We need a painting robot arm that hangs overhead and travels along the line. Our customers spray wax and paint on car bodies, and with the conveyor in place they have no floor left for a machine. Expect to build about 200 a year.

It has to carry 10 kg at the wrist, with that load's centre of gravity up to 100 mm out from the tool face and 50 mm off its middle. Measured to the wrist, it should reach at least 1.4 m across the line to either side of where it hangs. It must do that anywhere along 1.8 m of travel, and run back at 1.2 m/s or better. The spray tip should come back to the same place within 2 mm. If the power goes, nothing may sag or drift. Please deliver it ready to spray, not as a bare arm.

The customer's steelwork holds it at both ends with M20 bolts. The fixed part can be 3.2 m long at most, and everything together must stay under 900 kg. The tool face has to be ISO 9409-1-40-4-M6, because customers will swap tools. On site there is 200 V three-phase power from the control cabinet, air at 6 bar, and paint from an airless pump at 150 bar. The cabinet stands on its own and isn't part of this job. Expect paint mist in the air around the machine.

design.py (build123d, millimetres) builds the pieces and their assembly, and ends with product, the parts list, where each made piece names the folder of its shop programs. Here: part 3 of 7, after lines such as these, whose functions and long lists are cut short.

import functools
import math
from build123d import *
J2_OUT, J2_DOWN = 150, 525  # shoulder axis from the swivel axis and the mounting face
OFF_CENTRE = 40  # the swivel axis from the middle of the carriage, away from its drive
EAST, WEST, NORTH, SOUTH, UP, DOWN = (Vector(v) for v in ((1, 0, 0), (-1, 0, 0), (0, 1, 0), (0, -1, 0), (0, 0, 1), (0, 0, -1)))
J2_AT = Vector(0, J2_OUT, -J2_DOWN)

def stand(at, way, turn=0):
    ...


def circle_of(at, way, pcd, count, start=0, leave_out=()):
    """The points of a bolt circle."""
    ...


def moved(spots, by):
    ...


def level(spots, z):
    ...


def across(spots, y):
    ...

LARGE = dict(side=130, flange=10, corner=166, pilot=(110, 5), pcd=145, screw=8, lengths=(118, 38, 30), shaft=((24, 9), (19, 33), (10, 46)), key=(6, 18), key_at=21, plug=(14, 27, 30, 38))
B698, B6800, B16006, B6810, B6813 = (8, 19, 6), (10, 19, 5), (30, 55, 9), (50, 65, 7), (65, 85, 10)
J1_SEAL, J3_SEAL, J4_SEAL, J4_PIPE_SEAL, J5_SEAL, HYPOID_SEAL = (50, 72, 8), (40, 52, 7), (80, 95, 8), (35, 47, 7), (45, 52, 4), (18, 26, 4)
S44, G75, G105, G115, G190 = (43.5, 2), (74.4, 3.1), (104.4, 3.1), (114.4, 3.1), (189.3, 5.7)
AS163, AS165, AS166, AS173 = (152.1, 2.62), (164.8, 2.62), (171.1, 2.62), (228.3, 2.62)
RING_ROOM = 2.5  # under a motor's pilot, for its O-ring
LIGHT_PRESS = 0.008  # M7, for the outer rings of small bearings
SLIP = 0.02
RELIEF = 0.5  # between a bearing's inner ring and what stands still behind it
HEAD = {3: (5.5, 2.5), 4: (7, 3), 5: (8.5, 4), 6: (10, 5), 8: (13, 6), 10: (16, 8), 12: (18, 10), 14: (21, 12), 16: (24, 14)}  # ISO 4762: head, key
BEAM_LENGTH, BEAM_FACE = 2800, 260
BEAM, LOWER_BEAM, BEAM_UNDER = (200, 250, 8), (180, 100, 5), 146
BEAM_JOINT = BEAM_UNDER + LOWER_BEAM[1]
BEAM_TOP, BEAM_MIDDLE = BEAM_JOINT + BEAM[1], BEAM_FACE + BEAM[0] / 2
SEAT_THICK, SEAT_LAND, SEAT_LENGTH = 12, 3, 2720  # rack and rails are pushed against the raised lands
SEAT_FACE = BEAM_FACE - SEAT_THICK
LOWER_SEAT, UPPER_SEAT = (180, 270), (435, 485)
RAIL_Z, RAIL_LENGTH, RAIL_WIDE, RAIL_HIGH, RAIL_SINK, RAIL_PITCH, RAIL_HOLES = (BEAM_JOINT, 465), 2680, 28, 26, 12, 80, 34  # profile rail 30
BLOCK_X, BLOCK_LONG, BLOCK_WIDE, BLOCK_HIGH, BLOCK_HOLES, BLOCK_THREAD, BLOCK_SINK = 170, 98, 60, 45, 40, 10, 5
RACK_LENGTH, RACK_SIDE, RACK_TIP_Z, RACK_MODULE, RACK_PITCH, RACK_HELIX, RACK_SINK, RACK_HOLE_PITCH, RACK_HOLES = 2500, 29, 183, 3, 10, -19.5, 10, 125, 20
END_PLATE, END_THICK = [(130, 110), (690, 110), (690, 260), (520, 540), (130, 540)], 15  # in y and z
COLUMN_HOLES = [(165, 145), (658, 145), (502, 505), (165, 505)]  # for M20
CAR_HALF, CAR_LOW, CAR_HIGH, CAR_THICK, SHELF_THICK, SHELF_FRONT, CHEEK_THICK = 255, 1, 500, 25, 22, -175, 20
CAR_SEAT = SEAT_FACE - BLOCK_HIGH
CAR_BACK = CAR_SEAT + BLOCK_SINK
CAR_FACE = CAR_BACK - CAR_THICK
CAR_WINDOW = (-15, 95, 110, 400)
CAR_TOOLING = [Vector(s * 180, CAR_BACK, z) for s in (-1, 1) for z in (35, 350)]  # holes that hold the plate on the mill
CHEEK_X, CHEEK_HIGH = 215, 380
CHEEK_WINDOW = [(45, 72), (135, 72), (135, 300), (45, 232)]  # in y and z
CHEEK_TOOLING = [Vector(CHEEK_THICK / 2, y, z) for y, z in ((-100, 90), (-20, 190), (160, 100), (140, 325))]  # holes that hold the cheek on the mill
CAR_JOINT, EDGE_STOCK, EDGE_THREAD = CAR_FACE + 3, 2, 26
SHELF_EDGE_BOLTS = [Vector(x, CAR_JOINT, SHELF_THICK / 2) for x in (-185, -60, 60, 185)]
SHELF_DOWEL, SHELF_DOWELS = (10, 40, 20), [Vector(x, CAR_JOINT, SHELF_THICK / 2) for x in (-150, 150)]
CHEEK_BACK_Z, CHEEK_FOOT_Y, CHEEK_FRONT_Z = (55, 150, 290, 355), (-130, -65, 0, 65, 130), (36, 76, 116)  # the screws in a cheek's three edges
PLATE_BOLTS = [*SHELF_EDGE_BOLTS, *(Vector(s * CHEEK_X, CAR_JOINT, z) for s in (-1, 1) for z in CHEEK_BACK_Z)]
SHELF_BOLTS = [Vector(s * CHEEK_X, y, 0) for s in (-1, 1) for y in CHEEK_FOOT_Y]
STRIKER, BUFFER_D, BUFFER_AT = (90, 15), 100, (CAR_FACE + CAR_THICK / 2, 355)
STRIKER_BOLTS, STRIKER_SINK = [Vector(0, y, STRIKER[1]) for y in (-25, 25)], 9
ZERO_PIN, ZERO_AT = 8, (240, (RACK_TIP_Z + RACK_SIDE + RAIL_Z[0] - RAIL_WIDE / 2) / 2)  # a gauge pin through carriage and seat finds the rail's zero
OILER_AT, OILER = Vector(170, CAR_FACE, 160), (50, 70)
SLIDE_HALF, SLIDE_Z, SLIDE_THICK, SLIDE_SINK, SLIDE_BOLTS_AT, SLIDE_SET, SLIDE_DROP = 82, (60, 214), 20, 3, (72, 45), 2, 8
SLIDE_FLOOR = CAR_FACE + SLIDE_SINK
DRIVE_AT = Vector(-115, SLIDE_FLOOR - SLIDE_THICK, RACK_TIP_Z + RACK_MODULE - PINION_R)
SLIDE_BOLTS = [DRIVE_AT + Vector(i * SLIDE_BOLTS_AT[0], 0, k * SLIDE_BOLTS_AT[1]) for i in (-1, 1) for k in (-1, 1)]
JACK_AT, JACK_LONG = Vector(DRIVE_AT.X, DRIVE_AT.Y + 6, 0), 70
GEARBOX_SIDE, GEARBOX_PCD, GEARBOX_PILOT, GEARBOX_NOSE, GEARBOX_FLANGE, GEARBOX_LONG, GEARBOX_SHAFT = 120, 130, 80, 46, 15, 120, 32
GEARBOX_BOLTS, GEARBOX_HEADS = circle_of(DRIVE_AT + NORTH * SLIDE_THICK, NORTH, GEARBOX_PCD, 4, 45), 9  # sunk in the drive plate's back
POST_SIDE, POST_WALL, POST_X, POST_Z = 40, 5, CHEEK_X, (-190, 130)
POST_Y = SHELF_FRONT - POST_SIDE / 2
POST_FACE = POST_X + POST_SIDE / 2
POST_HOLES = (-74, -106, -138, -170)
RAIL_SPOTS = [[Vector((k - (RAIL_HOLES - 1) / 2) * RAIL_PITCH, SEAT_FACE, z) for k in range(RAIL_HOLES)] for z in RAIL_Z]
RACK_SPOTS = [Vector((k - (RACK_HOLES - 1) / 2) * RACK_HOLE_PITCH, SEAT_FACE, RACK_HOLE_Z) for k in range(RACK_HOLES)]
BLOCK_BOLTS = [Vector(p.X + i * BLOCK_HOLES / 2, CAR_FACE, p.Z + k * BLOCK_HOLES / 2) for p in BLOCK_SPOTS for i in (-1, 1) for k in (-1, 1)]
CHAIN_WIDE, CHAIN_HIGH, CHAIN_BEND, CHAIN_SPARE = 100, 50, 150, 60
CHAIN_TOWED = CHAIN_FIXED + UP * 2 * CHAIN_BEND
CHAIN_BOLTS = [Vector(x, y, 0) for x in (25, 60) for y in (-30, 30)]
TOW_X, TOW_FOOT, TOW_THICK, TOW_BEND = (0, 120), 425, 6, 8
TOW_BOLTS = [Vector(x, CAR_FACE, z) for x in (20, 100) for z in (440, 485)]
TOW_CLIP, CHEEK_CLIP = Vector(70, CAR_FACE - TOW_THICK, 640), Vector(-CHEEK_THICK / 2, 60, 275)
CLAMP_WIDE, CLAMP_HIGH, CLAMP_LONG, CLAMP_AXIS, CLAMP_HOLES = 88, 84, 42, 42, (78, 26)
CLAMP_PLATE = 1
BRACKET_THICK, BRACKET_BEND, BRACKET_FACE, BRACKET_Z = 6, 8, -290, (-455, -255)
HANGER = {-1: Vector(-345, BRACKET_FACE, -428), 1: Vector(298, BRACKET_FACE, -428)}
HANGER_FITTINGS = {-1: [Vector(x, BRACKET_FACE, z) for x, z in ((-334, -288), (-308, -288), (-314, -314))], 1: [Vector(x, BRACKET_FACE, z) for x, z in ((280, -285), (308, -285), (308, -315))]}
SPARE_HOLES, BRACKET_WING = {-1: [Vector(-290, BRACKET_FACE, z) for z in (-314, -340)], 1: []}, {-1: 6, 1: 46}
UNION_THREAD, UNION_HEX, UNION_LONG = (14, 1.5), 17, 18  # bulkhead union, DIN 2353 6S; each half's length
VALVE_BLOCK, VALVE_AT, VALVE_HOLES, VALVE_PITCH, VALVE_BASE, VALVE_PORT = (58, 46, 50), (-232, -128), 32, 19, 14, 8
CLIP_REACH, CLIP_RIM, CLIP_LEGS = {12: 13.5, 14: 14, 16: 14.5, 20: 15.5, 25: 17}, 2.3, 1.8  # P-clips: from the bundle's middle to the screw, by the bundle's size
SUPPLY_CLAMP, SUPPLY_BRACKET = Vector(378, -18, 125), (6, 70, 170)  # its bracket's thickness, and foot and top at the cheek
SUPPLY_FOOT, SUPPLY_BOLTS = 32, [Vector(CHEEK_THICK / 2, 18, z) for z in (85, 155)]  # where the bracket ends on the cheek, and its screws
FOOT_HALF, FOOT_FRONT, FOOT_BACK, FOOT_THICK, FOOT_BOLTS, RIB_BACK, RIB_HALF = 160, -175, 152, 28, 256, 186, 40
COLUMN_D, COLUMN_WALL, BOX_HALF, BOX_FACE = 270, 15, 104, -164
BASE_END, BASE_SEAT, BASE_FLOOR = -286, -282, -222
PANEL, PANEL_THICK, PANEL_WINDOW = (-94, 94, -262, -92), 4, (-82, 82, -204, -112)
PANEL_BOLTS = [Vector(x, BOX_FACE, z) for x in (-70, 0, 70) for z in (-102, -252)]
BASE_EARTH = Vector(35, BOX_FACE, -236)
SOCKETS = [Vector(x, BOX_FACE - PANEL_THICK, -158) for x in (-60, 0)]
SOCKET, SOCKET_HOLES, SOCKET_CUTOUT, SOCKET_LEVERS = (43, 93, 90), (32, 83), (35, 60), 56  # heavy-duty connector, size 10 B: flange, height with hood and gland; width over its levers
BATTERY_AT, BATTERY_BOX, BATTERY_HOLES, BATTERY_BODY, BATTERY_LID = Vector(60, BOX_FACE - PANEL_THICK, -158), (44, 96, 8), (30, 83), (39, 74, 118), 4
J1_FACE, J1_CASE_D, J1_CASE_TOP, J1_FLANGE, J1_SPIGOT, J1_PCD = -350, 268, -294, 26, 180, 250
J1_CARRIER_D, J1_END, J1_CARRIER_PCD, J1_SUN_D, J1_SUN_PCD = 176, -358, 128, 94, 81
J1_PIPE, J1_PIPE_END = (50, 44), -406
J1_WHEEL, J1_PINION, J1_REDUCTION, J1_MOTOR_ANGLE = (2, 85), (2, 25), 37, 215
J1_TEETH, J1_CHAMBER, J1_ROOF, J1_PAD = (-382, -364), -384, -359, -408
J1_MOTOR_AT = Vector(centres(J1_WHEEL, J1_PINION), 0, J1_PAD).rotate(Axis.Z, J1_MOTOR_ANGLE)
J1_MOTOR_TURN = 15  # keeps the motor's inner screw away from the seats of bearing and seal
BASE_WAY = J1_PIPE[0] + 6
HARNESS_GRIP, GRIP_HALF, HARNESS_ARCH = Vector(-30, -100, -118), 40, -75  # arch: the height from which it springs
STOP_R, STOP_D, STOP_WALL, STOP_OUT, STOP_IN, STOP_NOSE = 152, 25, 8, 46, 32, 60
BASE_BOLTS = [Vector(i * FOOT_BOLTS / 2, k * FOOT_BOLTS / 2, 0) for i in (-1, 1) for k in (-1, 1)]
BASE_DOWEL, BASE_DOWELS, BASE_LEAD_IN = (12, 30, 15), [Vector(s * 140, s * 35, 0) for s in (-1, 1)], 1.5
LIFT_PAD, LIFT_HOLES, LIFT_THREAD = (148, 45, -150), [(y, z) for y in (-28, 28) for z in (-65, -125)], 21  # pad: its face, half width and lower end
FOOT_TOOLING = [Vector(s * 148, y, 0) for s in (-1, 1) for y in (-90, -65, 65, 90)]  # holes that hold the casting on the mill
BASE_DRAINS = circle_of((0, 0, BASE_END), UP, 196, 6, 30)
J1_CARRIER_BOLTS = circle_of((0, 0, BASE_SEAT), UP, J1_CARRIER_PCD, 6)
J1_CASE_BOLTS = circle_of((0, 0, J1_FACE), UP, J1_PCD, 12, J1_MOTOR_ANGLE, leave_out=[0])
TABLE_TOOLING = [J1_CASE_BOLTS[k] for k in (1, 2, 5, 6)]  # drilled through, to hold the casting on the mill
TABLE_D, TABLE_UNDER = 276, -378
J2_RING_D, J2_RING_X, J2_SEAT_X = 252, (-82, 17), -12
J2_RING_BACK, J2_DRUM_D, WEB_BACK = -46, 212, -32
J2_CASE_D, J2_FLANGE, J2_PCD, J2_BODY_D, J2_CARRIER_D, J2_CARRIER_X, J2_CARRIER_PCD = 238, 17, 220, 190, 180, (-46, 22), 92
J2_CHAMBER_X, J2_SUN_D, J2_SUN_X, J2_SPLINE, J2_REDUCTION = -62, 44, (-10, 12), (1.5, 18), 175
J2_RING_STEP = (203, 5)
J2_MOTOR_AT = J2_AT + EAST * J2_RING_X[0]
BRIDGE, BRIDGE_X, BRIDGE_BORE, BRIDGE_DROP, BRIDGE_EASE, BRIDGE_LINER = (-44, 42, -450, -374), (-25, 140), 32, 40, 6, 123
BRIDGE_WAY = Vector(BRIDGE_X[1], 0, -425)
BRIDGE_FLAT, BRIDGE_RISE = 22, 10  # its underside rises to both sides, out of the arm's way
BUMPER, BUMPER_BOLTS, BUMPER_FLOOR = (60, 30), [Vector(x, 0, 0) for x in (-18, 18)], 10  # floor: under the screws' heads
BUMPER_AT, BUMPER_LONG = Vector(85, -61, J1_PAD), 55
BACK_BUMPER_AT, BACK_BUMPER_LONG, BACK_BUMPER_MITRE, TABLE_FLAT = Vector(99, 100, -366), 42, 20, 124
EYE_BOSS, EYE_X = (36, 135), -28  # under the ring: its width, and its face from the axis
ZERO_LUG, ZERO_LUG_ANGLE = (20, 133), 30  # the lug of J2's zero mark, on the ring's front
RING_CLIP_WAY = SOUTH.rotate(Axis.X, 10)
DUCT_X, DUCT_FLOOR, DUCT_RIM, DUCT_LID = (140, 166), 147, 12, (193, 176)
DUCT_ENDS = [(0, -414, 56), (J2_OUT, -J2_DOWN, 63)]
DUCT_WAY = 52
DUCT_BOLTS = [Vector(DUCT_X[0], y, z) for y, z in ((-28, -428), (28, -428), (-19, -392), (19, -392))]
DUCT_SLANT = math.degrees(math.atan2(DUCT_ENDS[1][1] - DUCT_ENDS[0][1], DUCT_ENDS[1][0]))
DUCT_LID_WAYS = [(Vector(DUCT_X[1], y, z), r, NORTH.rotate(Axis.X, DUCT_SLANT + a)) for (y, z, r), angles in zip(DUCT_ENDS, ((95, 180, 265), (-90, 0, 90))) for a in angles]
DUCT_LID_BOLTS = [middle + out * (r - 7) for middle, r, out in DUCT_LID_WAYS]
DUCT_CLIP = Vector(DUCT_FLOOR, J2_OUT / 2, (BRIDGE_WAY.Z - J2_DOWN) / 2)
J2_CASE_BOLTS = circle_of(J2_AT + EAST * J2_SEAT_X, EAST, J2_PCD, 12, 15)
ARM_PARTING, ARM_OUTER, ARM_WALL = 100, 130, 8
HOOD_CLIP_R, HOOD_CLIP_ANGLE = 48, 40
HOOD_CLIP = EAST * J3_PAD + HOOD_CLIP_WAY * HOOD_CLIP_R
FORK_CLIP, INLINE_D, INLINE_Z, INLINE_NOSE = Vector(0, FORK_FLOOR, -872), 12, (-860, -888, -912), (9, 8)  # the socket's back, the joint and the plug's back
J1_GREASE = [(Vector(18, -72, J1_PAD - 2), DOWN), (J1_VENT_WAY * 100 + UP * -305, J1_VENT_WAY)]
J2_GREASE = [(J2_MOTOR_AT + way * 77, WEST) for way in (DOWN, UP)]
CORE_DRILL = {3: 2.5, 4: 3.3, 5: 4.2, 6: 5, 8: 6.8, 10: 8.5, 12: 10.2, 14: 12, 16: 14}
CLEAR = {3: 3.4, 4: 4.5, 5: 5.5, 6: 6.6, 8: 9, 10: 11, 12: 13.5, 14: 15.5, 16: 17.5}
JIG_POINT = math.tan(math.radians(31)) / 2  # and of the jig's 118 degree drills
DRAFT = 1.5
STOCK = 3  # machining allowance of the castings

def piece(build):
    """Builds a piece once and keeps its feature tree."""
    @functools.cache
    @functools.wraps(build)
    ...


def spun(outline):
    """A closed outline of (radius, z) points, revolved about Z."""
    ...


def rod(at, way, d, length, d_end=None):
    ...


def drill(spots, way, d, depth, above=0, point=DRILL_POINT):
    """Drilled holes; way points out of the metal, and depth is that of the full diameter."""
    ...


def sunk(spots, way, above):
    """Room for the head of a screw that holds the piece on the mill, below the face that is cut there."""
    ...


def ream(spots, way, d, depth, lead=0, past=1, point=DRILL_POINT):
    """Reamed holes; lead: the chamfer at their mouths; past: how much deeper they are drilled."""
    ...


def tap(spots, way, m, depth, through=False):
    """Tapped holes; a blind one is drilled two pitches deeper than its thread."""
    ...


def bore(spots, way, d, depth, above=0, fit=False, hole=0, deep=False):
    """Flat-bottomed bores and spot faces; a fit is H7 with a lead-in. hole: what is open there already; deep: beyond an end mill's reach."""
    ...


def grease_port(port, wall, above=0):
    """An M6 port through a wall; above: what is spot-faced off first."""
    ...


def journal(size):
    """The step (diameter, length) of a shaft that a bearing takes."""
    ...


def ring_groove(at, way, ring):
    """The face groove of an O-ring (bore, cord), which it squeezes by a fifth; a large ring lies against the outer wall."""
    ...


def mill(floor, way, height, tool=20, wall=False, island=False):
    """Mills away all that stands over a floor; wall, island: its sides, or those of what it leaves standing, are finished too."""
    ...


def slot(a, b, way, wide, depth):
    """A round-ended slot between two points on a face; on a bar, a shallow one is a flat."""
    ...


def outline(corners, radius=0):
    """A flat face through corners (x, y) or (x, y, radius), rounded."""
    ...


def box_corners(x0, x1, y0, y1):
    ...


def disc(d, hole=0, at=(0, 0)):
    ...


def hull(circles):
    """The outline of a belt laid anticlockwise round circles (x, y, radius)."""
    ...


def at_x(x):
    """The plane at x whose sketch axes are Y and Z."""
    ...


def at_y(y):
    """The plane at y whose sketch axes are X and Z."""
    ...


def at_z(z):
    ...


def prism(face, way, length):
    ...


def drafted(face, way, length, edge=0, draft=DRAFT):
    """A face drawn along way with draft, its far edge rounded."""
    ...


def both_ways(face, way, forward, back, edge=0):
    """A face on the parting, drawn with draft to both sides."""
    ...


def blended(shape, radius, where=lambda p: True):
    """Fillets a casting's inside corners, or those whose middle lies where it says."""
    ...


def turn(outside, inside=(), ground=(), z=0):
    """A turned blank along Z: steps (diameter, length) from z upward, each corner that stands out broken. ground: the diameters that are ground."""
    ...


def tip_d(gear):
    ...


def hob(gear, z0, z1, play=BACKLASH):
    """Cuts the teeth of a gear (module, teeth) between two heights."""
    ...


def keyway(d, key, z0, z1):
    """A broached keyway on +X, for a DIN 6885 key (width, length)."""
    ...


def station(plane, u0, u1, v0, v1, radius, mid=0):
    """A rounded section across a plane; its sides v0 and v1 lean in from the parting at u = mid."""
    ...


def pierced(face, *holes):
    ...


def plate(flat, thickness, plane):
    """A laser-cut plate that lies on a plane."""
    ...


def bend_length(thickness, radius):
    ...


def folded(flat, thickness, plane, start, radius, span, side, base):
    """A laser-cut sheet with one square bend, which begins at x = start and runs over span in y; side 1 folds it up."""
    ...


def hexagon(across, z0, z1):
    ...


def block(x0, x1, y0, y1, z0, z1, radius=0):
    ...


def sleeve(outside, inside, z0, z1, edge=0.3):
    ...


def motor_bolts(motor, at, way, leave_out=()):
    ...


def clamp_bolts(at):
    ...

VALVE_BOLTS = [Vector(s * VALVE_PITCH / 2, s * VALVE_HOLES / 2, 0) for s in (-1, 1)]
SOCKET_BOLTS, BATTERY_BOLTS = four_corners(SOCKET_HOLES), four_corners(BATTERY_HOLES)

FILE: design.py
def guide_seat(span, steps, spots):
    """A flat bar, faced; each step beside its land takes a rail or the rack."""
    strip = lambda y, z0, z1: at_y(y) * outline(box_corners(-SEAT_LENGTH / 2 - 12, SEAT_LENGTH / 2 + 12, z0, z1), 11)
    add(block(-SEAT_LENGTH / 2, SEAT_LENGTH / 2, SEAT_FACE - SEAT_LAND - STOCK, BEAM_FACE, *span))
    mill(strip(SEAT_FACE - SEAT_LAND, span[0] - 8, span[1] + 8), SOUTH, STOCK + 1)
    for step in steps:
        mill(strip(SEAT_FACE, *step), SOUTH, SEAT_LAND + 0.5, wall=True)
    tap(spots, SOUTH, 8, SEAT_THICK, through=True)


@piece
def make_lower_seat():
    low, high = LOWER_SEAT
    with BuildPart() as seat:
        guide_seat(LOWER_SEAT, [(low - 8, RACK_TIP_Z + RACK_SIDE), (RAIL_Z[0] - RAIL_WIDE / 2, high + 8)], RAIL_SPOTS[0] + RACK_SPOTS)
        ream(across([ZERO_AT], SEAT_FACE - SEAT_LAND), SOUTH, ZERO_PIN, 10)
    return seat.part


@piece
def make_upper_seat():
    with BuildPart() as seat:
        guide_seat(UPPER_SEAT, [(RAIL_Z[1] - RAIL_WIDE / 2, UPPER_SEAT[1] + 8)], RAIL_SPOTS[1])
    return seat.part


@piece
def make_end_plate():
    with BuildPart() as end:
        plate(pierced(outline(END_PLATE, 15), *[disc(22, at=p) for p in COLUMN_HOLES], disc(120, at=(BEAM_MIDDLE, BEAM_JOINT + BEAM[1] / 2))), END_THICK, at_x(0))
        tap([(END_THICK, *BUFFER_AT)], EAST, 12, END_THICK, through=True)
    return end.part

@piece
def make_carriage_plate():
    """The lower blocks' seats end in a shoulder, by which the carriage hangs on them."""
    nose = hull([(DRIVE_AT.X, DRIVE_AT.Z - drop, GEARBOX_PILOT / 2 + SLIDE_SET + 1) for drop in (SLIDE_DROP, 0)])
    inner, outer, half = BLOCK_X - BLOCK_LONG / 2 - 16, CAR_HALF + 12, BLOCK_WIDE / 2
    with BuildPart() as back:
        plate(pierced(outline([(-CAR_HALF, CAR_LOW, 3), (CAR_HALF, CAR_LOW, 3), (CAR_HALF, CAR_HIGH), (-CAR_HALF, CAR_HIGH)], 20), outline(box_corners(*CAR_WINDOW), 25), nose), CAR_THICK, at_y(CAR_BACK))
        drill(CAR_TOOLING, NORTH, CLEAR[8], CAR_THICK + 0.5)
        for s in (-1, 1):
            for z0, z1 in ((RAIL_Z[0] - half - 6, RAIL_Z[0] + half), (RAIL_Z[1] - half - 6, CAR_HIGH + 12)):
                mill(at_y(CAR_SEAT) * outline(box_corners(s * inner, s * outer, z0, z1), 11), NORTH, BLOCK_SINK + 0.5, wall=True)
        drill(moved(BLOCK_BOLTS, NORTH * (CAR_SEAT - CAR_FACE)), NORTH, CLEAR[8], CAR_SEAT - CAR_FACE + 0.5)
        ream(across([ZERO_AT], CAR_SEAT), NORTH, ZERO_PIN, CAR_SEAT - CAR_FACE + 0.5)
        mill(at_y(SLIDE_FLOOR) * slide_outline(0.3, SLIDE_DROP + 4, SLIDE_SET + 1), SOUTH, SLIDE_SINK + 0.5, wall=True)
        mill(at_y(CAR_JOINT) * outline(box_corners(-outer, outer, CAR_LOW - 12, SHELF_THICK + 1), 11), SOUTH, CAR_JOINT - CAR_FACE + 0.5, wall=True)
        for s in (-1, 1):
            groove = box_corners(s * CHEEK_X - CHEEK_THICK / 2 - 1, s * CHEEK_X + CHEEK_THICK / 2 + 1, CAR_LOW, CHEEK_HIGH + 8)
            mill(at_y(CAR_JOINT) * outline(groove, 7.5), SOUTH, CAR_JOINT - CAR_FACE + 0.5, tool=14, wall=True)
            tap([(s * CAR_HALF, BUFFER_AT[0], BUFFER_AT[1] + p.Y) for p in STRIKER_BOLTS], EAST * s, 8, 17)
        drill(PLATE_BOLTS, SOUTH, CLEAR[10], CAR_BACK - CAR_JOINT + 0.5)
        ream(SHELF_DOWELS, SOUTH, SHELF_DOWEL[0], CAR_BACK - CAR_JOINT + 0.5)
        tap(moved(SLIDE_BOLTS, NORTH * SLIDE_THICK), SOUTH, 8, 16)
        tap(TOW_BOLTS, SOUTH, 8, 17)
        tap([OILER_AT], SOUTH, 10, CAR_THICK, through=True)
    return back.part


def slide_outline(beside=0, below=0, above=0):
    return outline(box_corners(DRIVE_AT.X - SLIDE_HALF - beside, DRIVE_AT.X + SLIDE_HALF + beside, SLIDE_Z[0] - below, SLIDE_Z[1] + above), 12)


@piece
def make_drive_plate():
    with BuildPart() as slide:
        plate(pierced(slide_outline(), disc(GEARBOX_PILOT - 4, at=(DRIVE_AT.X, DRIVE_AT.Z))), SLIDE_THICK, at_y(SLIDE_FLOOR))
        bore([DRIVE_AT], SOUTH, GEARBOX_PILOT, SLIDE_THICK + 0.5, fit=True, hole=GEARBOX_PILOT - 4)
        for p in SLIDE_BOLTS:
            slot(p + DOWN * SLIDE_SET, p + UP * SLIDE_SET, SOUTH, 10, SLIDE_THICK + 0.5)
        bore(GEARBOX_BOLTS, NORTH, 15, GEARBOX_HEADS)
        drill(GEARBOX_BOLTS, NORTH, CLEAR[8], SLIDE_THICK + 0.5)
    return slide.part


@piece
def make_striker_pad():
    half = STRIKER[0] / 2
    with BuildPart() as pad:
        plate(outline(box_corners(-half, half, -half, half), 8), STRIKER[1], at_z(0))
        bore(STRIKER_BOLTS, UP, 15, STRIKER_SINK)
        drill(STRIKER_BOLTS, UP, CLEAR[8], STRIKER[1] + 0.5)
    return pad.part


SHELF_TOOLING = [Vector(OFF_CENTRE + s * 110, y, 0) for s in (-1, 1) for y in (-80, 80)]  # sunk holes that hold the shelf on the mill


@piece
def make_carriage_shelf():
    with BuildPart() as shelf:
        plate(pierced(outline(box_corners(-POST_FACE, POST_FACE, SHELF_FRONT + 1, CAR_JOINT + EDGE_STOCK), 3), disc(180, at=(OFF_CENTRE, 0))), SHELF_THICK + STOCK, at_z(-STOCK))
        sunk(SHELF_TOOLING, DOWN, STOCK)
        drill(SHELF_TOOLING, DOWN, CLEAR[8], SHELF_THICK + 0.5, STOCK)
        mill(at_z(0) * pierced(outline(box_corners(-POST_FACE - 6, POST_FACE + 6, SHELF_FRONT - 6, CAR_JOINT + 8), 12), disc(170, at=(OFF_CENTRE, 0))), DOWN, STOCK + 0.5)
        mill(at_z(SHELF_THICK + 0.5) * outline(box_corners(-POST_FACE - 24, POST_FACE + 24, CAR_JOINT, CAR_JOINT + 24), 11), DOWN, SHELF_THICK + 1, wall=True)
        drill(SHELF_BOLTS, DOWN, CLEAR[10], SHELF_THICK + 0.5)
        tap(SHELF_EDGE_BOLTS, NORTH, 10, EDGE_THREAD)
        ream(SHELF_DOWELS, NORTH, SHELF_DOWEL[0], SHELF_DOWEL[1] / 2 + 1, past=0.5, point=JIG_POINT)
        tap(moved(BASE_BOLTS, EAST * OFF_CENTRE), DOWN, 16, SHELF_THICK, through=True)
        ream(moved(BASE_DOWELS, EAST * OFF_CENTRE), DOWN, BASE_DOWEL[0], SHELF_THICK + 0.5)
        tap([JACK_AT], DOWN, 8, SHELF_THICK, through=True)
    return shelf.part


# The P-clips: each one's bundle, and its place on the piece that carries it
CLIPS = {"Duct clip": (25, stand(DUCT_CLIP, EAST, DUCT_SLANT + 90)), "Hood clip": (16, stand(HOOD_CLIP, WEST, 90 + HOOD_CLIP_ANGLE)), "Fork clip": (INLINE_D, stand(FORK_CLIP, NORTH)),
         "Tow clip": (20, stand(TOW_CLIP, SOUTH)), "Cheek clip": (20, stand(CHEEK_CLIP, WEST)),
         "Ring clip": (14, stand(J2_AT + RING_CLIP_WAY * (J2_RING_D / 2), RING_CLIP_WAY, 180) * Rot(0, DRAFT, 0))}


def clip_seat(name, way, above=0, wall=0):
    """A P-clip's tapped hole, blind or through a wall; above: what is spot-faced off first."""
    d, place = CLIPS[name]
    if above:
        bore([(place * Pos(d / 2 - 2, 0, 0)).position], way, d + 20, 0, above=above)
    tap([(place * Pos(CLIP_REACH[d], 0, 0)).position], way, 5, wall or 7.5, through=bool(wall))


@piece
def make_carriage_cheek():
    """Its back and its foot are milled square to each other in one set-up."""
    back, foot, under = CAR_JOINT + EDGE_STOCK, SHELF_THICK - EDGE_STOCK, at_x(-CHEEK_THICK / 2 - 0.5)
    corners = [(SHELF_FRONT, foot), (back, foot), (back, CHEEK_HIGH), (CAR_JOINT - 35, CHEEK_HIGH), (SHELF_FRONT, POST_Z[1])]
    with BuildPart() as cheek:
        plate(pierced(outline(corners, 3), outline(CHEEK_WINDOW, 15)), CHEEK_THICK, at_x(-CHEEK_THICK / 2))
        drill(CHEEK_TOOLING, EAST, CLEAR[8], CHEEK_THICK + 0.5)
        mill(under * outline(box_corners(CAR_JOINT, CAR_JOINT + 24, foot - 12, CHEEK_HIGH + 12), 11), EAST, CHEEK_THICK + 1, wall=True)
        mill(under * outline(box_corners(SHELF_FRONT - 12, back + 12, SHELF_THICK - 24, SHELF_THICK), 11), EAST, CHEEK_THICK + 1, wall=True)
        tap([(0, CAR_JOINT, z) for z in CHEEK_BACK_Z], NORTH, 10, EDGE_THREAD)
        tap([(0, y, SHELF_THICK) for y in CHEEK_FOOT_Y], DOWN, 10, EDGE_THREAD)
        tap([(0, SHELF_FRONT, z) for z in CHEEK_FRONT_Z], SOUTH, 8, 18)
        tap(SUPPLY_BOLTS, EAST, 8, CHEEK_THICK, through=True)
        clip_seat("Cheek clip", WEST)
    return cheek.part


@piece
def make_tow_arm():
    """Carries the chain's moving end over the beam."""
    start, span = CHAIN_TOWED.Z - TOW_BEND - TOW_THICK, (-TOW_X[1], -TOW_X[0])
    end = start + bend_length(TOW_THICK, TOW_BEND) + BEAM_MIDDLE + CHAIN_WIDE / 2 + 10 - CAR_FACE - TOW_BEND
    flat = pierced(outline(box_corners(TOW_FOOT, end, *span), 6), *[disc(CLEAR[8], at=(p.Z, -p.X)) for p in TOW_BOLTS])
    with BuildPart() as arm:
        folded(flat, TOW_THICK, Plane((0, CAR_FACE, 0), UP, SOUTH), start, TOW_BEND, span, -1, (CAR_HIGH + 50, sum(span) / 2))
        tap(moved(CHAIN_BOLTS, CHAIN_TOWED), UP, 6, TOW_THICK, through=True)
        clip_seat("Tow clip", SOUTH, wall=TOW_THICK)
    return arm.part


@piece
def make_cable_bracket():
    (thick, foot, top), root, (x, y, z) = SUPPLY_BRACKET, CHEEK_X + CHEEK_THICK / 2, SUPPLY_CLAMP
    start, half = -y - thick - BRACKET_BEND, CLAMP_LONG / 2 + 4
    knee = start + bend_length(thick, BRACKET_BEND)
    end = knee + x + CLAMP_WIDE / 2 + 4 - root - thick - BRACKET_BEND
    corners = [(-SUPPLY_FOOT, -top), (knee + 25, -top), (end, -z - half), (end, half - z), (knee + 25, -foot), (-SUPPLY_FOOT, -foot)]
    flat = pierced(outline(corners, 6), *[disc(CLEAR[8], at=(-p.Y, -p.Z)) for p in SUPPLY_BOLTS])
    with BuildPart() as bracket:
        folded(flat, thick, Plane((root, 0, 0), SOUTH, EAST), start, BRACKET_BEND, (-top, -foot), 1, (-SUPPLY_FOOT / 2, -z))
        tap(clamp_bolts(SUPPLY_CLAMP), SOUTH, 5, thick, through=True)
    return bracket.part


@piece
def make_post():
    with BuildPart() as post:
        with BuildSketch(at_z(POST_Z[0])):
            RectangleRounded(POST_SIDE, POST_SIDE, 2 * POST_WALL)
            RectangleRounded(POST_SIDE - 2 * POST_WALL, POST_SIDE - 2 * POST_WALL, POST_WALL, mode=Mode.SUBTRACT)
        extrude(amount=POST_Z[1] - POST_Z[0])
        for s in (-1, 1):
            tap([(s * POST_SIDE / 2, 0, z) for z in POST_HOLES], EAST * s, 5, POST_WALL, through=True)
        drill([(0, POST_SIDE / 2, z) for z in CHEEK_FRONT_Z], NORTH, CLEAR[8], POST_WALL + 0.5)
        drill([(0, -POST_SIDE / 2, z) for z in CHEEK_FRONT_Z], SOUTH, HEAD[8][0] + 1, POST_WALL + 0.5)  # the screws' heads pass the front wall
    return post.part


def hose_bracket(side):
    """A cheek on the post, and a flange that carries the conduit clamp and the bulkhead unions."""
    start, (low, high) = -BRACKET_FACE - BRACKET_BEND - BRACKET_THICK, BRACKET_Z
    knee = start + bend_length(BRACKET_THICK, BRACKET_BEND)
    flat_x = lambda x: knee + abs(x) - POST_FACE - BRACKET_BEND - BRACKET_THICK * (side < 0)
    end, top_end = flat_x(HANGER[side].X) + CLAMP_WIDE / 2 + BRACKET_WING[side], max(flat_x(p.X) for p in HANGER_FITTINGS[side]) + 18
    corners = [(-SHELF_FRONT + 2, -55), (-SHELF_FRONT + 2, -200), (start - 22, low), (end, low), (end, low + 60), (top_end, high), (start - 12, high), (start - 12, -95), (-SHELF_FRONT + POST_SIDE, -55)]
    flat = pierced(outline(corners, 5), *[disc(CLEAR[5], at=(-POST_Y, z)) for z in POST_HOLES])
    plane = Plane((-POST_FACE if side < 0 else POST_FACE + BRACKET_THICK, 0, 0), SOUTH, WEST)
    with BuildPart() as bracket:
        folded(flat, BRACKET_THICK, plane, start, BRACKET_BEND, BRACKET_Z, -side, (-POST_Y + 15, -120))
        tap(clamp_bolts(HANGER[side]), SOUTH, 5, BRACKET_THICK, through=True)
        drill(HANGER_FITTINGS[side], SOUTH, UNION_THREAD[0] + 0.5, BRACKET_THICK + 0.5)
        if SPARE_HOLES[side]:
            drill(SPARE_HOLES[side], SOUTH, 10, BRACKET_THICK + 0.5)
        tap([(valve_seat(side) * Pos(p)).position for p in VALVE_BOLTS], EAST * side, 5, BRACKET_THICK, through=True)
    return bracket.part


def valve_seat(side):
    return stand((side * (POST_FACE + BRACKET_THICK), *VALVE_AT), EAST * side, 90 - 90 * side)


@piece
def make_clamp_plate():
    face = outline(box_corners(-CLAMP_WIDE / 2, CLAMP_WIDE / 2, -CLAMP_LONG / 2, CLAMP_LONG / 2), 3)
    with BuildPart() as cover:
        plate(pierced(face, *[disc(CLEAR[5], at=(p.X, p.Z)) for p in clamp_bolts(Vector())]), CLAMP_PLATE, at_y(-CLAMP_HIGH))
    return cover.part


@piece
def make_left_hose_bracket():
    return hose_bracket(-1)


@piece
def make_right_hose_bracket():
    return hose_bracket(1)


# ================================================================ base and swivel
def casting(blank):
    """Starts a piece from its pattern's body, less its cores."""
    add(blank["body"])
    if blank["cores"]:
        add(blank["cores"], mode=Mode.SUBTRACT)


def core_print(at, way, d, length=30):
    """A tapered, pointed print for a round core."""
    return stand(at, way) * spun([(0, 0), (d / 2, 0), (d / 2 - 0.08 * length, length), (0, length + 0.04 * d)])


def stop_socket(at, way):
    bore([at], way, STOP_D + 0.2, STOP_IN)
    tap([at - way * STOP_IN], way, 8, 14)


def lifting_thread(parting, out, along):
    """An M12 thread square to a drafted face, so far along it from a point on the parting."""
    lean = math.tan(math.radians(DRAFT))
    tap([parting + along - out * (along.length * lean)], (out + along.normalized() * lean).normalized(), 12, LIFT_THREAD)


@functools.cache
def base_blank():
    top, deep = at_z(STOCK), -BASE_END + 2 * STOCK
    side = [(FOOT_HALF, FOOT_FRONT, 24), (FOOT_HALF, FOOT_BACK, 24), (110, FOOT_BACK, 10), (95, RIB_BACK + 1, 10)]
    foot = drafted(top * outline([*side, *[(-x, y, r) for x, y, r in side[::-1]]]), DOWN, FOOT_THICK + STOCK + 2, 4)
    column = drafted(top * disc(COLUMN_D), DOWN, deep, 8)
    box = drafted(top * outline(box_corners(-BOX_HALF, BOX_HALF, FOOT_FRONT + 1, 0), 16), DOWN, deep - 14, 6)
    rib = drafted(top * outline(box_corners(-RIB_HALF, RIB_HALF, 80, RIB_BACK), 10), DOWN, deep - 0.5, 3)
    pads = drafted(top * outline(box_corners(-LIFT_PAD[0], LIFT_PAD[0], -LIFT_PAD[1], LIFT_PAD[1]), 10), DOWN, STOCK - LIFT_PAD[2], 4)
    round_room, box_room = top * disc(COLUMN_D - 2 * COLUMN_WALL), top * outline(box_corners(COLUMN_WALL - BOX_HALF, BOX_HALF - COLUMN_WALL, BOX_FACE + 12, 0), 16)
    prints = drafted(round_room, UP, 40, draft=5).fuse(drafted(box_room, UP, 39, draft=5))
    way, lower_print = rod((0, 0, BASE_FLOOR + 5), DOWN, J1_PIPE[0], BASE_FLOOR + 5 - BASE_END + STOCK), core_print((0, 0, BASE_END - STOCK), DOWN, J1_PIPE[0])
    gutter = sleeve(220, 166, BASE_SEAT + 22, BASE_FLOOR + 20, 7)
    room = drafted(round_room, DOWN, -BASE_FLOOR + 1, 10).fuse(drafted(box_room, DOWN, -BASE_FLOOR - 8, 8), way, gutter, prints, lower_print)
    return dict(body=blended(foot.fuse(column, box, rib, pads), 6), cores=[room], prints=[prints, lower_print])


@piece
def make_base():
    with BuildPart() as base:
        casting(base_blank())
        drill(FOOT_TOOLING, UP, CLEAR[8], FOOT_THICK + 4, above=STOCK)
        mill(at_z(0) * pierced(outline(box_corners(-FOOT_HALF - 10, FOOT_HALF + 10, FOOT_FRONT - 10, RIB_BACK + 10), 20), disc(200)), UP, STOCK + 1)
        bore(moved(J1_CARRIER_BOLTS, UP * (BASE_FLOOR - BASE_SEAT)), UP, 25, 0, above=4)
        drill(BASE_BOLTS, UP, CLEAR[16], FOOT_THICK + 4)
        ream(BASE_DOWELS, UP, BASE_DOWEL[0], BASE_DOWEL[1] / 2 + 1, BASE_LEAD_IN)
        mill(at_z(BASE_END) * hull([(0, 0, COLUMN_D / 2 + 2), (0, RIB_BACK - RIB_HALF, RIB_HALF + 12)]), DOWN, STOCK + 1)
        bore([(0, 0, BASE_END)], DOWN, J1_CARRIER_D, BASE_SEAT - BASE_END, fit=True)
        bore([(0, 0, BASE_SEAT)], DOWN, BASE_WAY, BASE_FLOOR - BASE_SEAT + 4, hole=J1_PIPE[0])
        ring_groove((0, 0, BASE_SEAT), DOWN, AS165)
        drill(J1_CARRIER_BOLTS, DOWN, CLEAR[14], BASE_FLOOR - BASE_SEAT + 3)
        drill(BASE_DRAINS, DOWN, CLEAR[8], BASE_FLOOR - BASE_END + 2)
        bore(moved(BASE_BOLTS, DOWN * FOOT_THICK), DOWN, 32, 0, above=4)
        stop_socket(Vector(0, STOP_R, BASE_END), DOWN)
        mill(at_y(BOX_FACE) * outline(box_corners(-BOX_HALF - 12, BOX_HALF + 12, PANEL[2] - 26, PANEL[3] + 4), 12), SOUTH, 12)
        mill(at_y(BOX_FACE + 30) * outline(box_corners(*PANEL_WINDOW), 11), SOUTH, 30)
        tap(PANEL_BOLTS, SOUTH, 5, 9)
        tap([BASE_EARTH], SOUTH, 6, 10)
        for out in (EAST, WEST):
            for y, z in LIFT_HOLES:
                lifting_thread(out * LIFT_PAD[0] + Vector(0, y, STOCK), out, UP * (z - STOCK))
    return base.part


def on_panel(at, spots):
    return [(stand(at, SOUTH) * Pos(p)).position for p in spots]


@piece
def make_connector_panel():
    window = lambda p, wide, high, r: outline(box_corners(p.X - wide / 2, p.X + wide / 2, p.Z - high / 2, p.Z + high / 2), r)
    cutouts = [*(window(p, *SOCKET_CUTOUT, 2) for p in SOCKETS), window(BATTERY_AT, BATTERY_BODY[0] + 1, BATTERY_BODY[1] + 1, 16), disc(CLEAR[6], at=(BASE_EARTH.X, BASE_EARTH.Z))]
    with BuildPart() as panel:
        plate(pierced(outline(box_corners(*PANEL), 6), *cutouts, *[disc(CLEAR[5], at=(p.X, p.Z)) for p in PANEL_BOLTS]), PANEL_THICK, at_y(BOX_FACE))
        tap([p for at in SOCKETS for p in on_panel(at, SOCKET_BOLTS)] + on_panel(BATTERY_AT, BATTERY_BOLTS), SOUTH, 4, PANEL_THICK, through=True)
    return panel.part


@piece
def make_harness_shelf():
    x, y, z = HARNESS_GRIP
    corners = [(x - GRIP_HALF, BOX_FACE, 1), (x + GRIP_HALF, BOX_FACE, 1), (x + GRIP_HALF, y + GRIP_HALF), (x - GRIP_HALF, y + GRIP_HALF)]
    with BuildPart() as shelf:
        plate(pierced(outline(corners, 30), disc(BASE_WAY, at=(x, y))), PANEL_THICK, at_z(z - PANEL_THICK))
    return shelf.part


def pipe(sizes, z0, z1):
    """A harness pipe, on whose ground outside a lip seal runs."""
    with BuildPart() as tube:
        turn([(sizes[0], z1 - z0)], [(sizes[1], z1 - z0)], ground=(sizes[0],), z=z0)
    return tube.part


@piece
def make_j1_pipe():
    return pipe(J1_PIPE, J1_PIPE_END, BASE_SEAT)


@piece
def make_stop_sleeve():
    with BuildPart() as stop:
        with BuildSketch():
            Circle(STOP_D / 2)
            Circle(STOP_D / 2 - STOP_WALL, mode=Mode.SUBTRACT)
        extrude(amount=STOP_IN + STOP_OUT)
    return stop.part


def centre_gear(gear, teeth, bearing, bearing_z, way_d, sun_d, pcd, m):
    """The wheel on a hollow reducer's input."""
    shoulder, wide = teeth[0] - bearing_z - bearing[2], teeth[1] - teeth[0]
    spots = circle_of((0, 0, teeth[0]), DOWN, pcd, 6)
    with BuildPart() as wheel:
        turn([journal(bearing), (bearing[0] + 4, shoulder), (tip_d(gear), wide)], [(way_d, teeth[1] - bearing_z - 2), (sun_d + SLIP, 2)], ground=(journal(bearing)[0], sun_d + SLIP), z=bearing_z)
        bore(spots, DOWN, HEAD[m][0] + 0.5, m + 0.5)
        drill(spots, DOWN, CLEAR[m], wide)
        hob(gear, *teeth)
    return wheel.part


J1_BEARING_Z = J1_CHAMBER - B6813[2]
J1_SEAL_Z = J1_BEARING_Z - RELIEF - J1_SEAL[2]


@piece
def make_j1_centre_gear():
    return centre_gear(J1_WHEEL, J1_TEETH, B6813, J1_BEARING_Z, J1_PIPE[0] + 4, J1_SUN_D, J1_SUN_PCD, 5)


J1_PINION_BEARING, J1_PINION_NUT = 14, 34  # in the motor's coordinates


@piece
def make_j1_pinion():
    (_, collar), (d, _), _ = LARGE["shaft"]
    (low, high), (seat, wide), groove = (z - J1_PAD for z in J1_TEETH), journal(B16006), (28.6, 1.6)  # DIN 471
    with BuildPart() as pinion:
        turn([(seat, J1_PINION_BEARING - collar - groove[1]), groove, (seat, wide), (36, low - J1_PINION_BEARING - B16006[2]), (tip_d(J1_PINION), high - low)],
             [(d, J1_PINION_NUT - collar), (30.5, high - J1_PINION_NUT)], ground=(seat, d), z=collar)
        keyway(d, LARGE["key"], collar, J1_PINION_NUT)
        hob(J1_PINION, low, high)
    return pinion.part

# ================================================================ shoulder
@functools.cache
def shoulder_blank():
    top, r = J1_FACE + 2 * STOCK, TABLE_D / 2
    ear = outline([(-10, -STOP_R - 12, 0), (0, 0, 0), (-100, 9, 0), (-166, 5, 12), (-166, -131, 12)])
    plan = prism(at_z(top + 5) * hull([(0, 0, r), (0, -STOP_R, STOP_NOSE / 2)]), DOWN, 90).fuse(prism(at_z(top + 5) * ear, DOWN, 90))
    side = outline([(-190, top), (-190, J1_PAD - 6), (44, J1_PAD - 6), (52, -398), (100, -398), (108, TABLE_UNDER - 2), (r + 8, TABLE_UNDER - 2), (r + 8, top)])
    table = plan & both_ways(at_x(0) * side, EAST, r + 5, 172)
    lug = drafted(at_x(0) * outline(box_corners(BACK_BUMPER_AT.Y - 50, BACK_BUMPER_AT.Y + 2 * STOCK, TABLE_UNDER - 7, top + 0.5), 3), EAST, BACK_BUMPER_AT.X + BUMPER[0] / 2 + 3, 2)
    ring = both_ways(at_x(0) * disc(J2_RING_D, at=(J2_OUT, -J2_DOWN)), EAST, J2_RING_X[1], -J2_RING_BACK, 3)
    drum = drafted(at_x(0) * disc(J2_DRUM_D, at=(J2_OUT, -J2_DOWN)), WEST, STOCK - J2_RING_X[0], 8)
    web = both_ways(at_x(0) * outline([(27, -505), (J2_OUT, -J2_DOWN), (236, -438), (122, -360), (44, -390)], 8), EAST, J2_RING_X[1] - 1, -WEB_BACK, 4)
    front, back, under, roof = BRIDGE
    span = outline([(front, under + BRIDGE_RISE), (-BRIDGE_FLAT, under), (BRIDGE_FLAT, under), (back, under + BRIDGE_RISE), (back, roof), (front, roof)], 10)
    bridge = both_ways(at_x(0) * span, EAST, BRIDGE_X[1] + STOCK, -BRIDGE_X[0], 3)
    on_rim = lambda wide, out, angle: at_x(0) * Pos(J2_OUT, -J2_DOWN) * Rot(0, 0, angle) * outline(box_corners(-out, 20 - out, -wide / 2, wide / 2), 3)
    bosses = [both_ways(on_rim(*EYE_BOSS, 90), EAST, 8, -J2_RING_BACK - 1, 2), both_ways(on_rim(*ZERO_LUG, ZERO_LUG_ANGLE), EAST, J2_RING_X[1] - 1, 6, 2)]
    j1_print, j2_prints = core_print((0, 0, top - 8), UP, J1_SPIGOT - 8, 45), [core_print(J2_AT + EAST * 10, EAST, J2_BODY_D - 8, 40), core_print(J2_AT + EAST * (J2_RING_X[0] + 5), WEST, 52, 40)]
    j1_core = rod((0, 0, top - 8), DOWN, J1_SPIGOT - 8, top - 8 - J1_CHAMBER - STOCK).fuse(j1_print)
    j2_core = rod(J2_AT + EAST * 10, WEST, J2_BODY_D - 8, 10 - J2_CHAMBER_X).fuse(rod(J2_AT, WEST, 52, -J2_RING_X[0] - 5), *j2_prints)
    on_ring = lambda p: (p - J2_AT).cross(EAST).length < J2_RING_D / 2 + 1 and not WEB_BACK + 6 < p.X < J2_RING_X[1] - 6
    return dict(body=blended(table.fuse(lug, ring, drum, web, bridge), 6, on_ring).fuse(*bosses), cores=[j1_core, j2_core], prints=[j1_print, *j2_prints])


@piece
def make_shoulder():
    centre, half = lambda z: [(0, 0, z)], LARGE["side"] / 2 + 2
    with BuildPart() as shoulder:
        casting(shoulder_blank())
        mill(at_z(J1_FACE) * pierced(outline(box_corners(-180, 152, -194, 152), 30), disc(150)), UP, 2 * STOCK + 1)
        bore(centre(J1_FACE), UP, J1_SPIGOT, J1_FACE - J1_CHAMBER, fit=True)
        bore(centre(J1_CHAMBER), UP, B6813[1] + SLIP, B6813[2], fit=True)
        bore(centre(J1_BEARING_Z), UP, J1_SEAL[1], J1_BEARING_Z - J1_SEAL_Z, fit=True)
        bore(centre(J1_SEAL_Z), UP, J1_PIPE[0] + 2, J1_SEAL_Z - J1_PIPE_END + 1)
        bore(centre(J1_PIPE_END - 1), UP, BRIDGE_DROP, J1_PIPE_END - BRIDGE[2] + 2)
        bore([(BRIDGE_EASE, 0, J1_PIPE_END - 1)], UP, BRIDGE_DROP, J1_PIPE_END - 1 - BRIDGE_WAY.Z, hole=BRIDGE_DROP / 2)
        ring_groove((0, 0, J1_FACE), UP, AS173)
        tap(J1_CASE_BOLTS, UP, 10, 22)
        drill(TABLE_TOOLING, UP, CORE_DRILL[10], J1_FACE - J1_PAD + 2 * STOCK + 1)
        stop_socket(Vector(0, -STOP_R, J1_FACE), UP)
        (x, y, _), reach, rim = BACK_BUMPER_AT, BUMPER[0] / 2 + 6, TABLE_D / 2 + 6
        notch = [(J2_RING_X[1], TABLE_FLAT), (x - reach, TABLE_FLAT), (x - reach, y), (x + reach + 8, y), (x + reach + 8, y + 15), (x, y + 15), (x - reach, rim), (J2_RING_X[1], rim)]
        mill(at_z(TABLE_UNDER - 8) * outline(notch, 5.5), UP, J1_FACE - TABLE_UNDER + 8.5, tool=10, wall=True)
        tap(moved(BUMPER_BOLTS, BACK_BUMPER_AT), NORTH, 5, 12)
        mill(stand(J1_MOTOR_AT, UP, J1_MOTOR_TURN) * outline([(-half - 25, -half - 25), (half, -half - 25), (half, half, 25), (-half - 25, half)], 11), DOWN, 2 * STOCK + 1)
        bore([J1_MOTOR_AT], DOWN, LARGE["pilot"][0], LARGE["pilot"][1] + RING_ROOM, fit=True)
        bore([J1_MOTOR_AT + UP * (LARGE["pilot"][1] + RING_ROOM)], DOWN, B16006[1] - LIGHT_PRESS, J1_ROOF - J1_PAD - LARGE["pilot"][1] - RING_ROOM, fit=True)
        tap(circle_of(J1_MOTOR_AT, UP, LARGE["pcd"], 4, 45 + J1_MOTOR_TURN), DOWN, 8, 12)
        bore([(0, 0, BRIDGE[2])], DOWN, BRIDGE_DROP + 6, 0, above=4, deep=True)
        mill(at_z(BUMPER_AT.Z) * outline(box_corners(BUMPER_AT.X - reach - 6, rim, BUMPER_AT.Y - BUMPER[1] / 2 - 6, BRIDGE[0] - 1), 11), DOWN, 2 * STOCK + 1)
        tap(moved(BUMPER_BOLTS, BUMPER_AT), DOWN, 5, 12)
        lifting_thread(J2_AT + DOWN * EYE_BOSS[1], DOWN, EAST * EYE_X)
        clip_seat("Ring clip", CLIPS["Ring clip"][1].z_axis.direction)
        grease_port(J1_GREASE[0], J1_CHAMBER - J1_GREASE[0][0].Z, 5)
        seat = J2_AT + EAST * J2_SEAT_X
        bore([J2_AT + EAST * J2_RING_X[1]], EAST, J2_CASE_D + 2, J2_RING_X[1] - J2_SEAT_X, hole=J2_BODY_D - 8)
        bore([seat], EAST, *J2_RING_STEP, hole=J2_BODY_D - 8)
        bore([seat + WEST * J2_RING_STEP[1]], EAST, J2_BODY_D, J2_SEAT_X - J2_RING_STEP[1] - J2_CARRIER_X[0] + 2, fit=True, hole=J2_BODY_D - 8)
        tap(J2_CASE_BOLTS, EAST, 10, 20)
        mill(at_x(BRIDGE_X[1]) * outline(box_corners(BRIDGE[0] - 8, BRIDGE[1] + 8, BRIDGE[2] - 8, BRIDGE[3] + 8), 11), EAST, STOCK + 1)
        bore([BRIDGE_WAY], EAST, BRIDGE_BORE, BRIDGE_X[1] - 8, deep=True)
        tap(DUCT_BOLTS, EAST, 8, 20)
        bore([J2_MOTOR_AT], WEST, LARGE["corner"] + 10, 0, above=STOCK + 1, hole=52)
        bore([J2_MOTOR_AT], WEST, LARGE["pilot"][0], LARGE["pilot"][1] + 1, fit=True, hole=52)
        ring_groove(J2_MOTOR_AT, WEST, G115)
        tap(motor_bolts(LARGE, J2_MOTOR_AT, WEST), WEST, 8, 12)
        for port in J2_GREASE:
            grease_port(port, J2_CHAMBER_X - J2_RING_X[0] + 1)
    return shoulder.part


def arm_buffer(long, mitre=0):
    """Its seat on z = 0; the screws' heads lie deeper than it is ever squeezed."""
    with BuildPart() as buffer:
        with BuildSketch():
            Rectangle(*BUMPER)
        extrude(amount=long + BUMPER[1])
        split(bisect_by=at_z(long).rotated((-mitre, 0, 0)), keep=Keep.BOTTOM)
        bore(level(BUMPER_BOLTS, long), UP, HEAD[5][0] + 1, long - BUMPER_FLOOR, above=3)
        drill(BUMPER_BOLTS, DOWN, CLEAR[5], BUMPER_FLOOR + 0.5)
    return buffer.part


@piece
def make_arm_buffer():
    return arm_buffer(BUMPER_LONG)


@piece
def make_back_buffer():
    return arm_buffer(BACK_BUMPER_LONG, BACK_BUMPER_MITRE)


J2_INPUT_END, DRAW_NUT = J2_SUN_X[1] - J2_RING_X[0], (16, 23)  # in the motor's coordinates; across flats, length


@piece
def make_j2_input_shaft():
    (_, collar), (d, seat), _ = LARGE["shaft"]
    deep = seat + DRAW_NUT[1] + 1 - collar
    with BuildPart() as shaft:
        turn([(32, deep + 5), (22, J2_INPUT_END - collar - deep - 25), (tip_d(J2_SPLINE), 20)], [(d, deep), (0, J2_INPUT_END - collar - deep)], ground=(d,), z=collar)
        drill([(0, 0, J2_INPUT_END)], UP, CLEAR[6], J2_INPUT_END - collar - deep + 1)
        keyway(d, LARGE["key"], collar, seat)
        hob(J2_SPLINE, J2_INPUT_END - 20, J2_INPUT_END, 0.05)
    return shaft.part


@piece
def make_draw_nut():
    with BuildPart() as nut:
        add(hexagon(DRAW_NUT[0], 0, DRAW_NUT[1]))
        tap([(0, 0, 0)], DOWN, 10, 13.5)
        tap([(0, 0, DRAW_NUT[1])], UP, 6, 7, through=True)
    return nut.part


def duct_outline(x, inset=0):
    return at_x(x) * hull([(y, z, r - inset) for y, z, r in DUCT_ENDS])


@functools.cache
def cable_duct_blank():
    rim = DUCT_X[1] + STOCK
    tray = drafted(duct_outline(rim), WEST, rim - DUCT_X[0] + STOCK, 3).fuse(drafted(at_x(DUCT_X[0]) * disc(88, at=(J2_OUT, -J2_DOWN)), WEST, 8, 2))
    prints = [drafted(duct_outline(rim, DUCT_RIM), EAST, 20, draft=5)]
    room = drafted(duct_outline(rim, DUCT_RIM), WEST, rim - DUCT_FLOOR - 2, 3).fuse(rod(J2_AT + EAST * rim, WEST, DUCT_WAY - 2 * STOCK, rim - DUCT_X[0] + 8), *prints)
    return dict(body=blended(tray, 2.5), cores=[room], prints=prints)


@piece
def make_cable_duct():
    with BuildPart() as duct:
        casting(cable_duct_blank())
        mill(duct_outline(DUCT_X[1], -12), EAST, STOCK + 1)
        bore(moved(DUCT_BOLTS, EAST * (DUCT_FLOOR - DUCT_X[0])), EAST, 15, 0, above=3)
        tap(DUCT_LID_BOLTS, EAST, 4, 11)
        bore([BRIDGE_WAY + EAST * (DUCT_FLOOR - DUCT_X[0])], EAST, BRIDGE_BORE + 6, 0, above=3)
        clip_seat("Duct clip", EAST, 3, DUCT_FLOOR - DUCT_X[0] + STOCK)
        mill(at_x(DUCT_X[0]) * outline(box_corners(BRIDGE[0] - 20, BRIDGE[1] + 4, BRIDGE[2] - 2, BRIDGE[3] + 24), 11), WEST, STOCK + 1)
        bore([J2_AT + EAST * (DUCT_X[0] - 8)], WEST, DUCT_WAY, 19)
        bore([BRIDGE_WAY], WEST, BRIDGE_BORE, 10)
        drill(DUCT_BOLTS, WEST, CLEAR[8], 8)
    return duct.part


DUCT_LID_SEAT = DUCT_X[1] + 6


@functools.cache
def duct_lid_blank():
    rim, toward = DUCT_X[1] - STOCK, Vector(0, -1, 0).rotate(Axis.X, DUCT_SLANT)
    slope = lambda x: Plane(J2_AT + EAST * x + toward * 45, z_dir=EAST + toward * ((DUCT_LID[0] - DUCT_LID[1]) / 200))
    shell = drafted(duct_outline(rim), EAST, DUCT_LID[0] - rim).split(slope(DUCT_LID[0]), Keep.BOTTOM)
    shell = shell.fillet(2, [e for e in shell.edges() if e.bounding_box().min.X > rim + 1 and e.geom_type != GeomType.LINE or e.geom_type == GeomType.LINE and e.bounding_box().min.X > rim + 1 and abs((e % 0).dot(toward)) > 0.5])
    room = drafted(duct_outline(rim, DUCT_RIM), EAST, DUCT_LID[0] - rim - 4).split(slope(DUCT_LID[0] - 4), Keep.BOTTOM)
    prints = [drafted(duct_outline(rim, DUCT_RIM), WEST, 20, draft=5)]
    return dict(body=shell, cores=[room.fuse(*prints)], prints=prints)


@piece
def make_duct_lid():
    with BuildPart() as lid:
        casting(duct_lid_blank())
        mill(duct_outline(DUCT_X[1], -12), WEST, STOCK + 1)
        drill(DUCT_LID_BOLTS, WEST, CLEAR[4], 8)
        bore(moved(DUCT_LID_BOLTS, EAST * (DUCT_LID_SEAT - DUCT_X[1])), EAST, 7.5, 0, above=DUCT_LID[0] - DUCT_LID_SEAT + 1)
        for p, (_, _, out) in zip(moved(DUCT_LID_BOLTS, EAST * (DUCT_LID[0] + 1 - DUCT_X[1])), DUCT_LID_WAYS):
            slot(p + out * 1.5, p + out * 10, EAST, 10, DUCT_LID[0] + 1 - DUCT_LID_SEAT)  # each screw lies in a flute of the lid's side
    return lid.part


# ================================================================ upper arm
def arm_box(rows, outer, wall=0):
    return Solid.make_loft([station(at_y(y), inner + wall, outer, wall - half, half - wall, 6, ARM_PARTING if outer > ARM_PARTING else 80) for y, inner, half in rows], ruled=True)
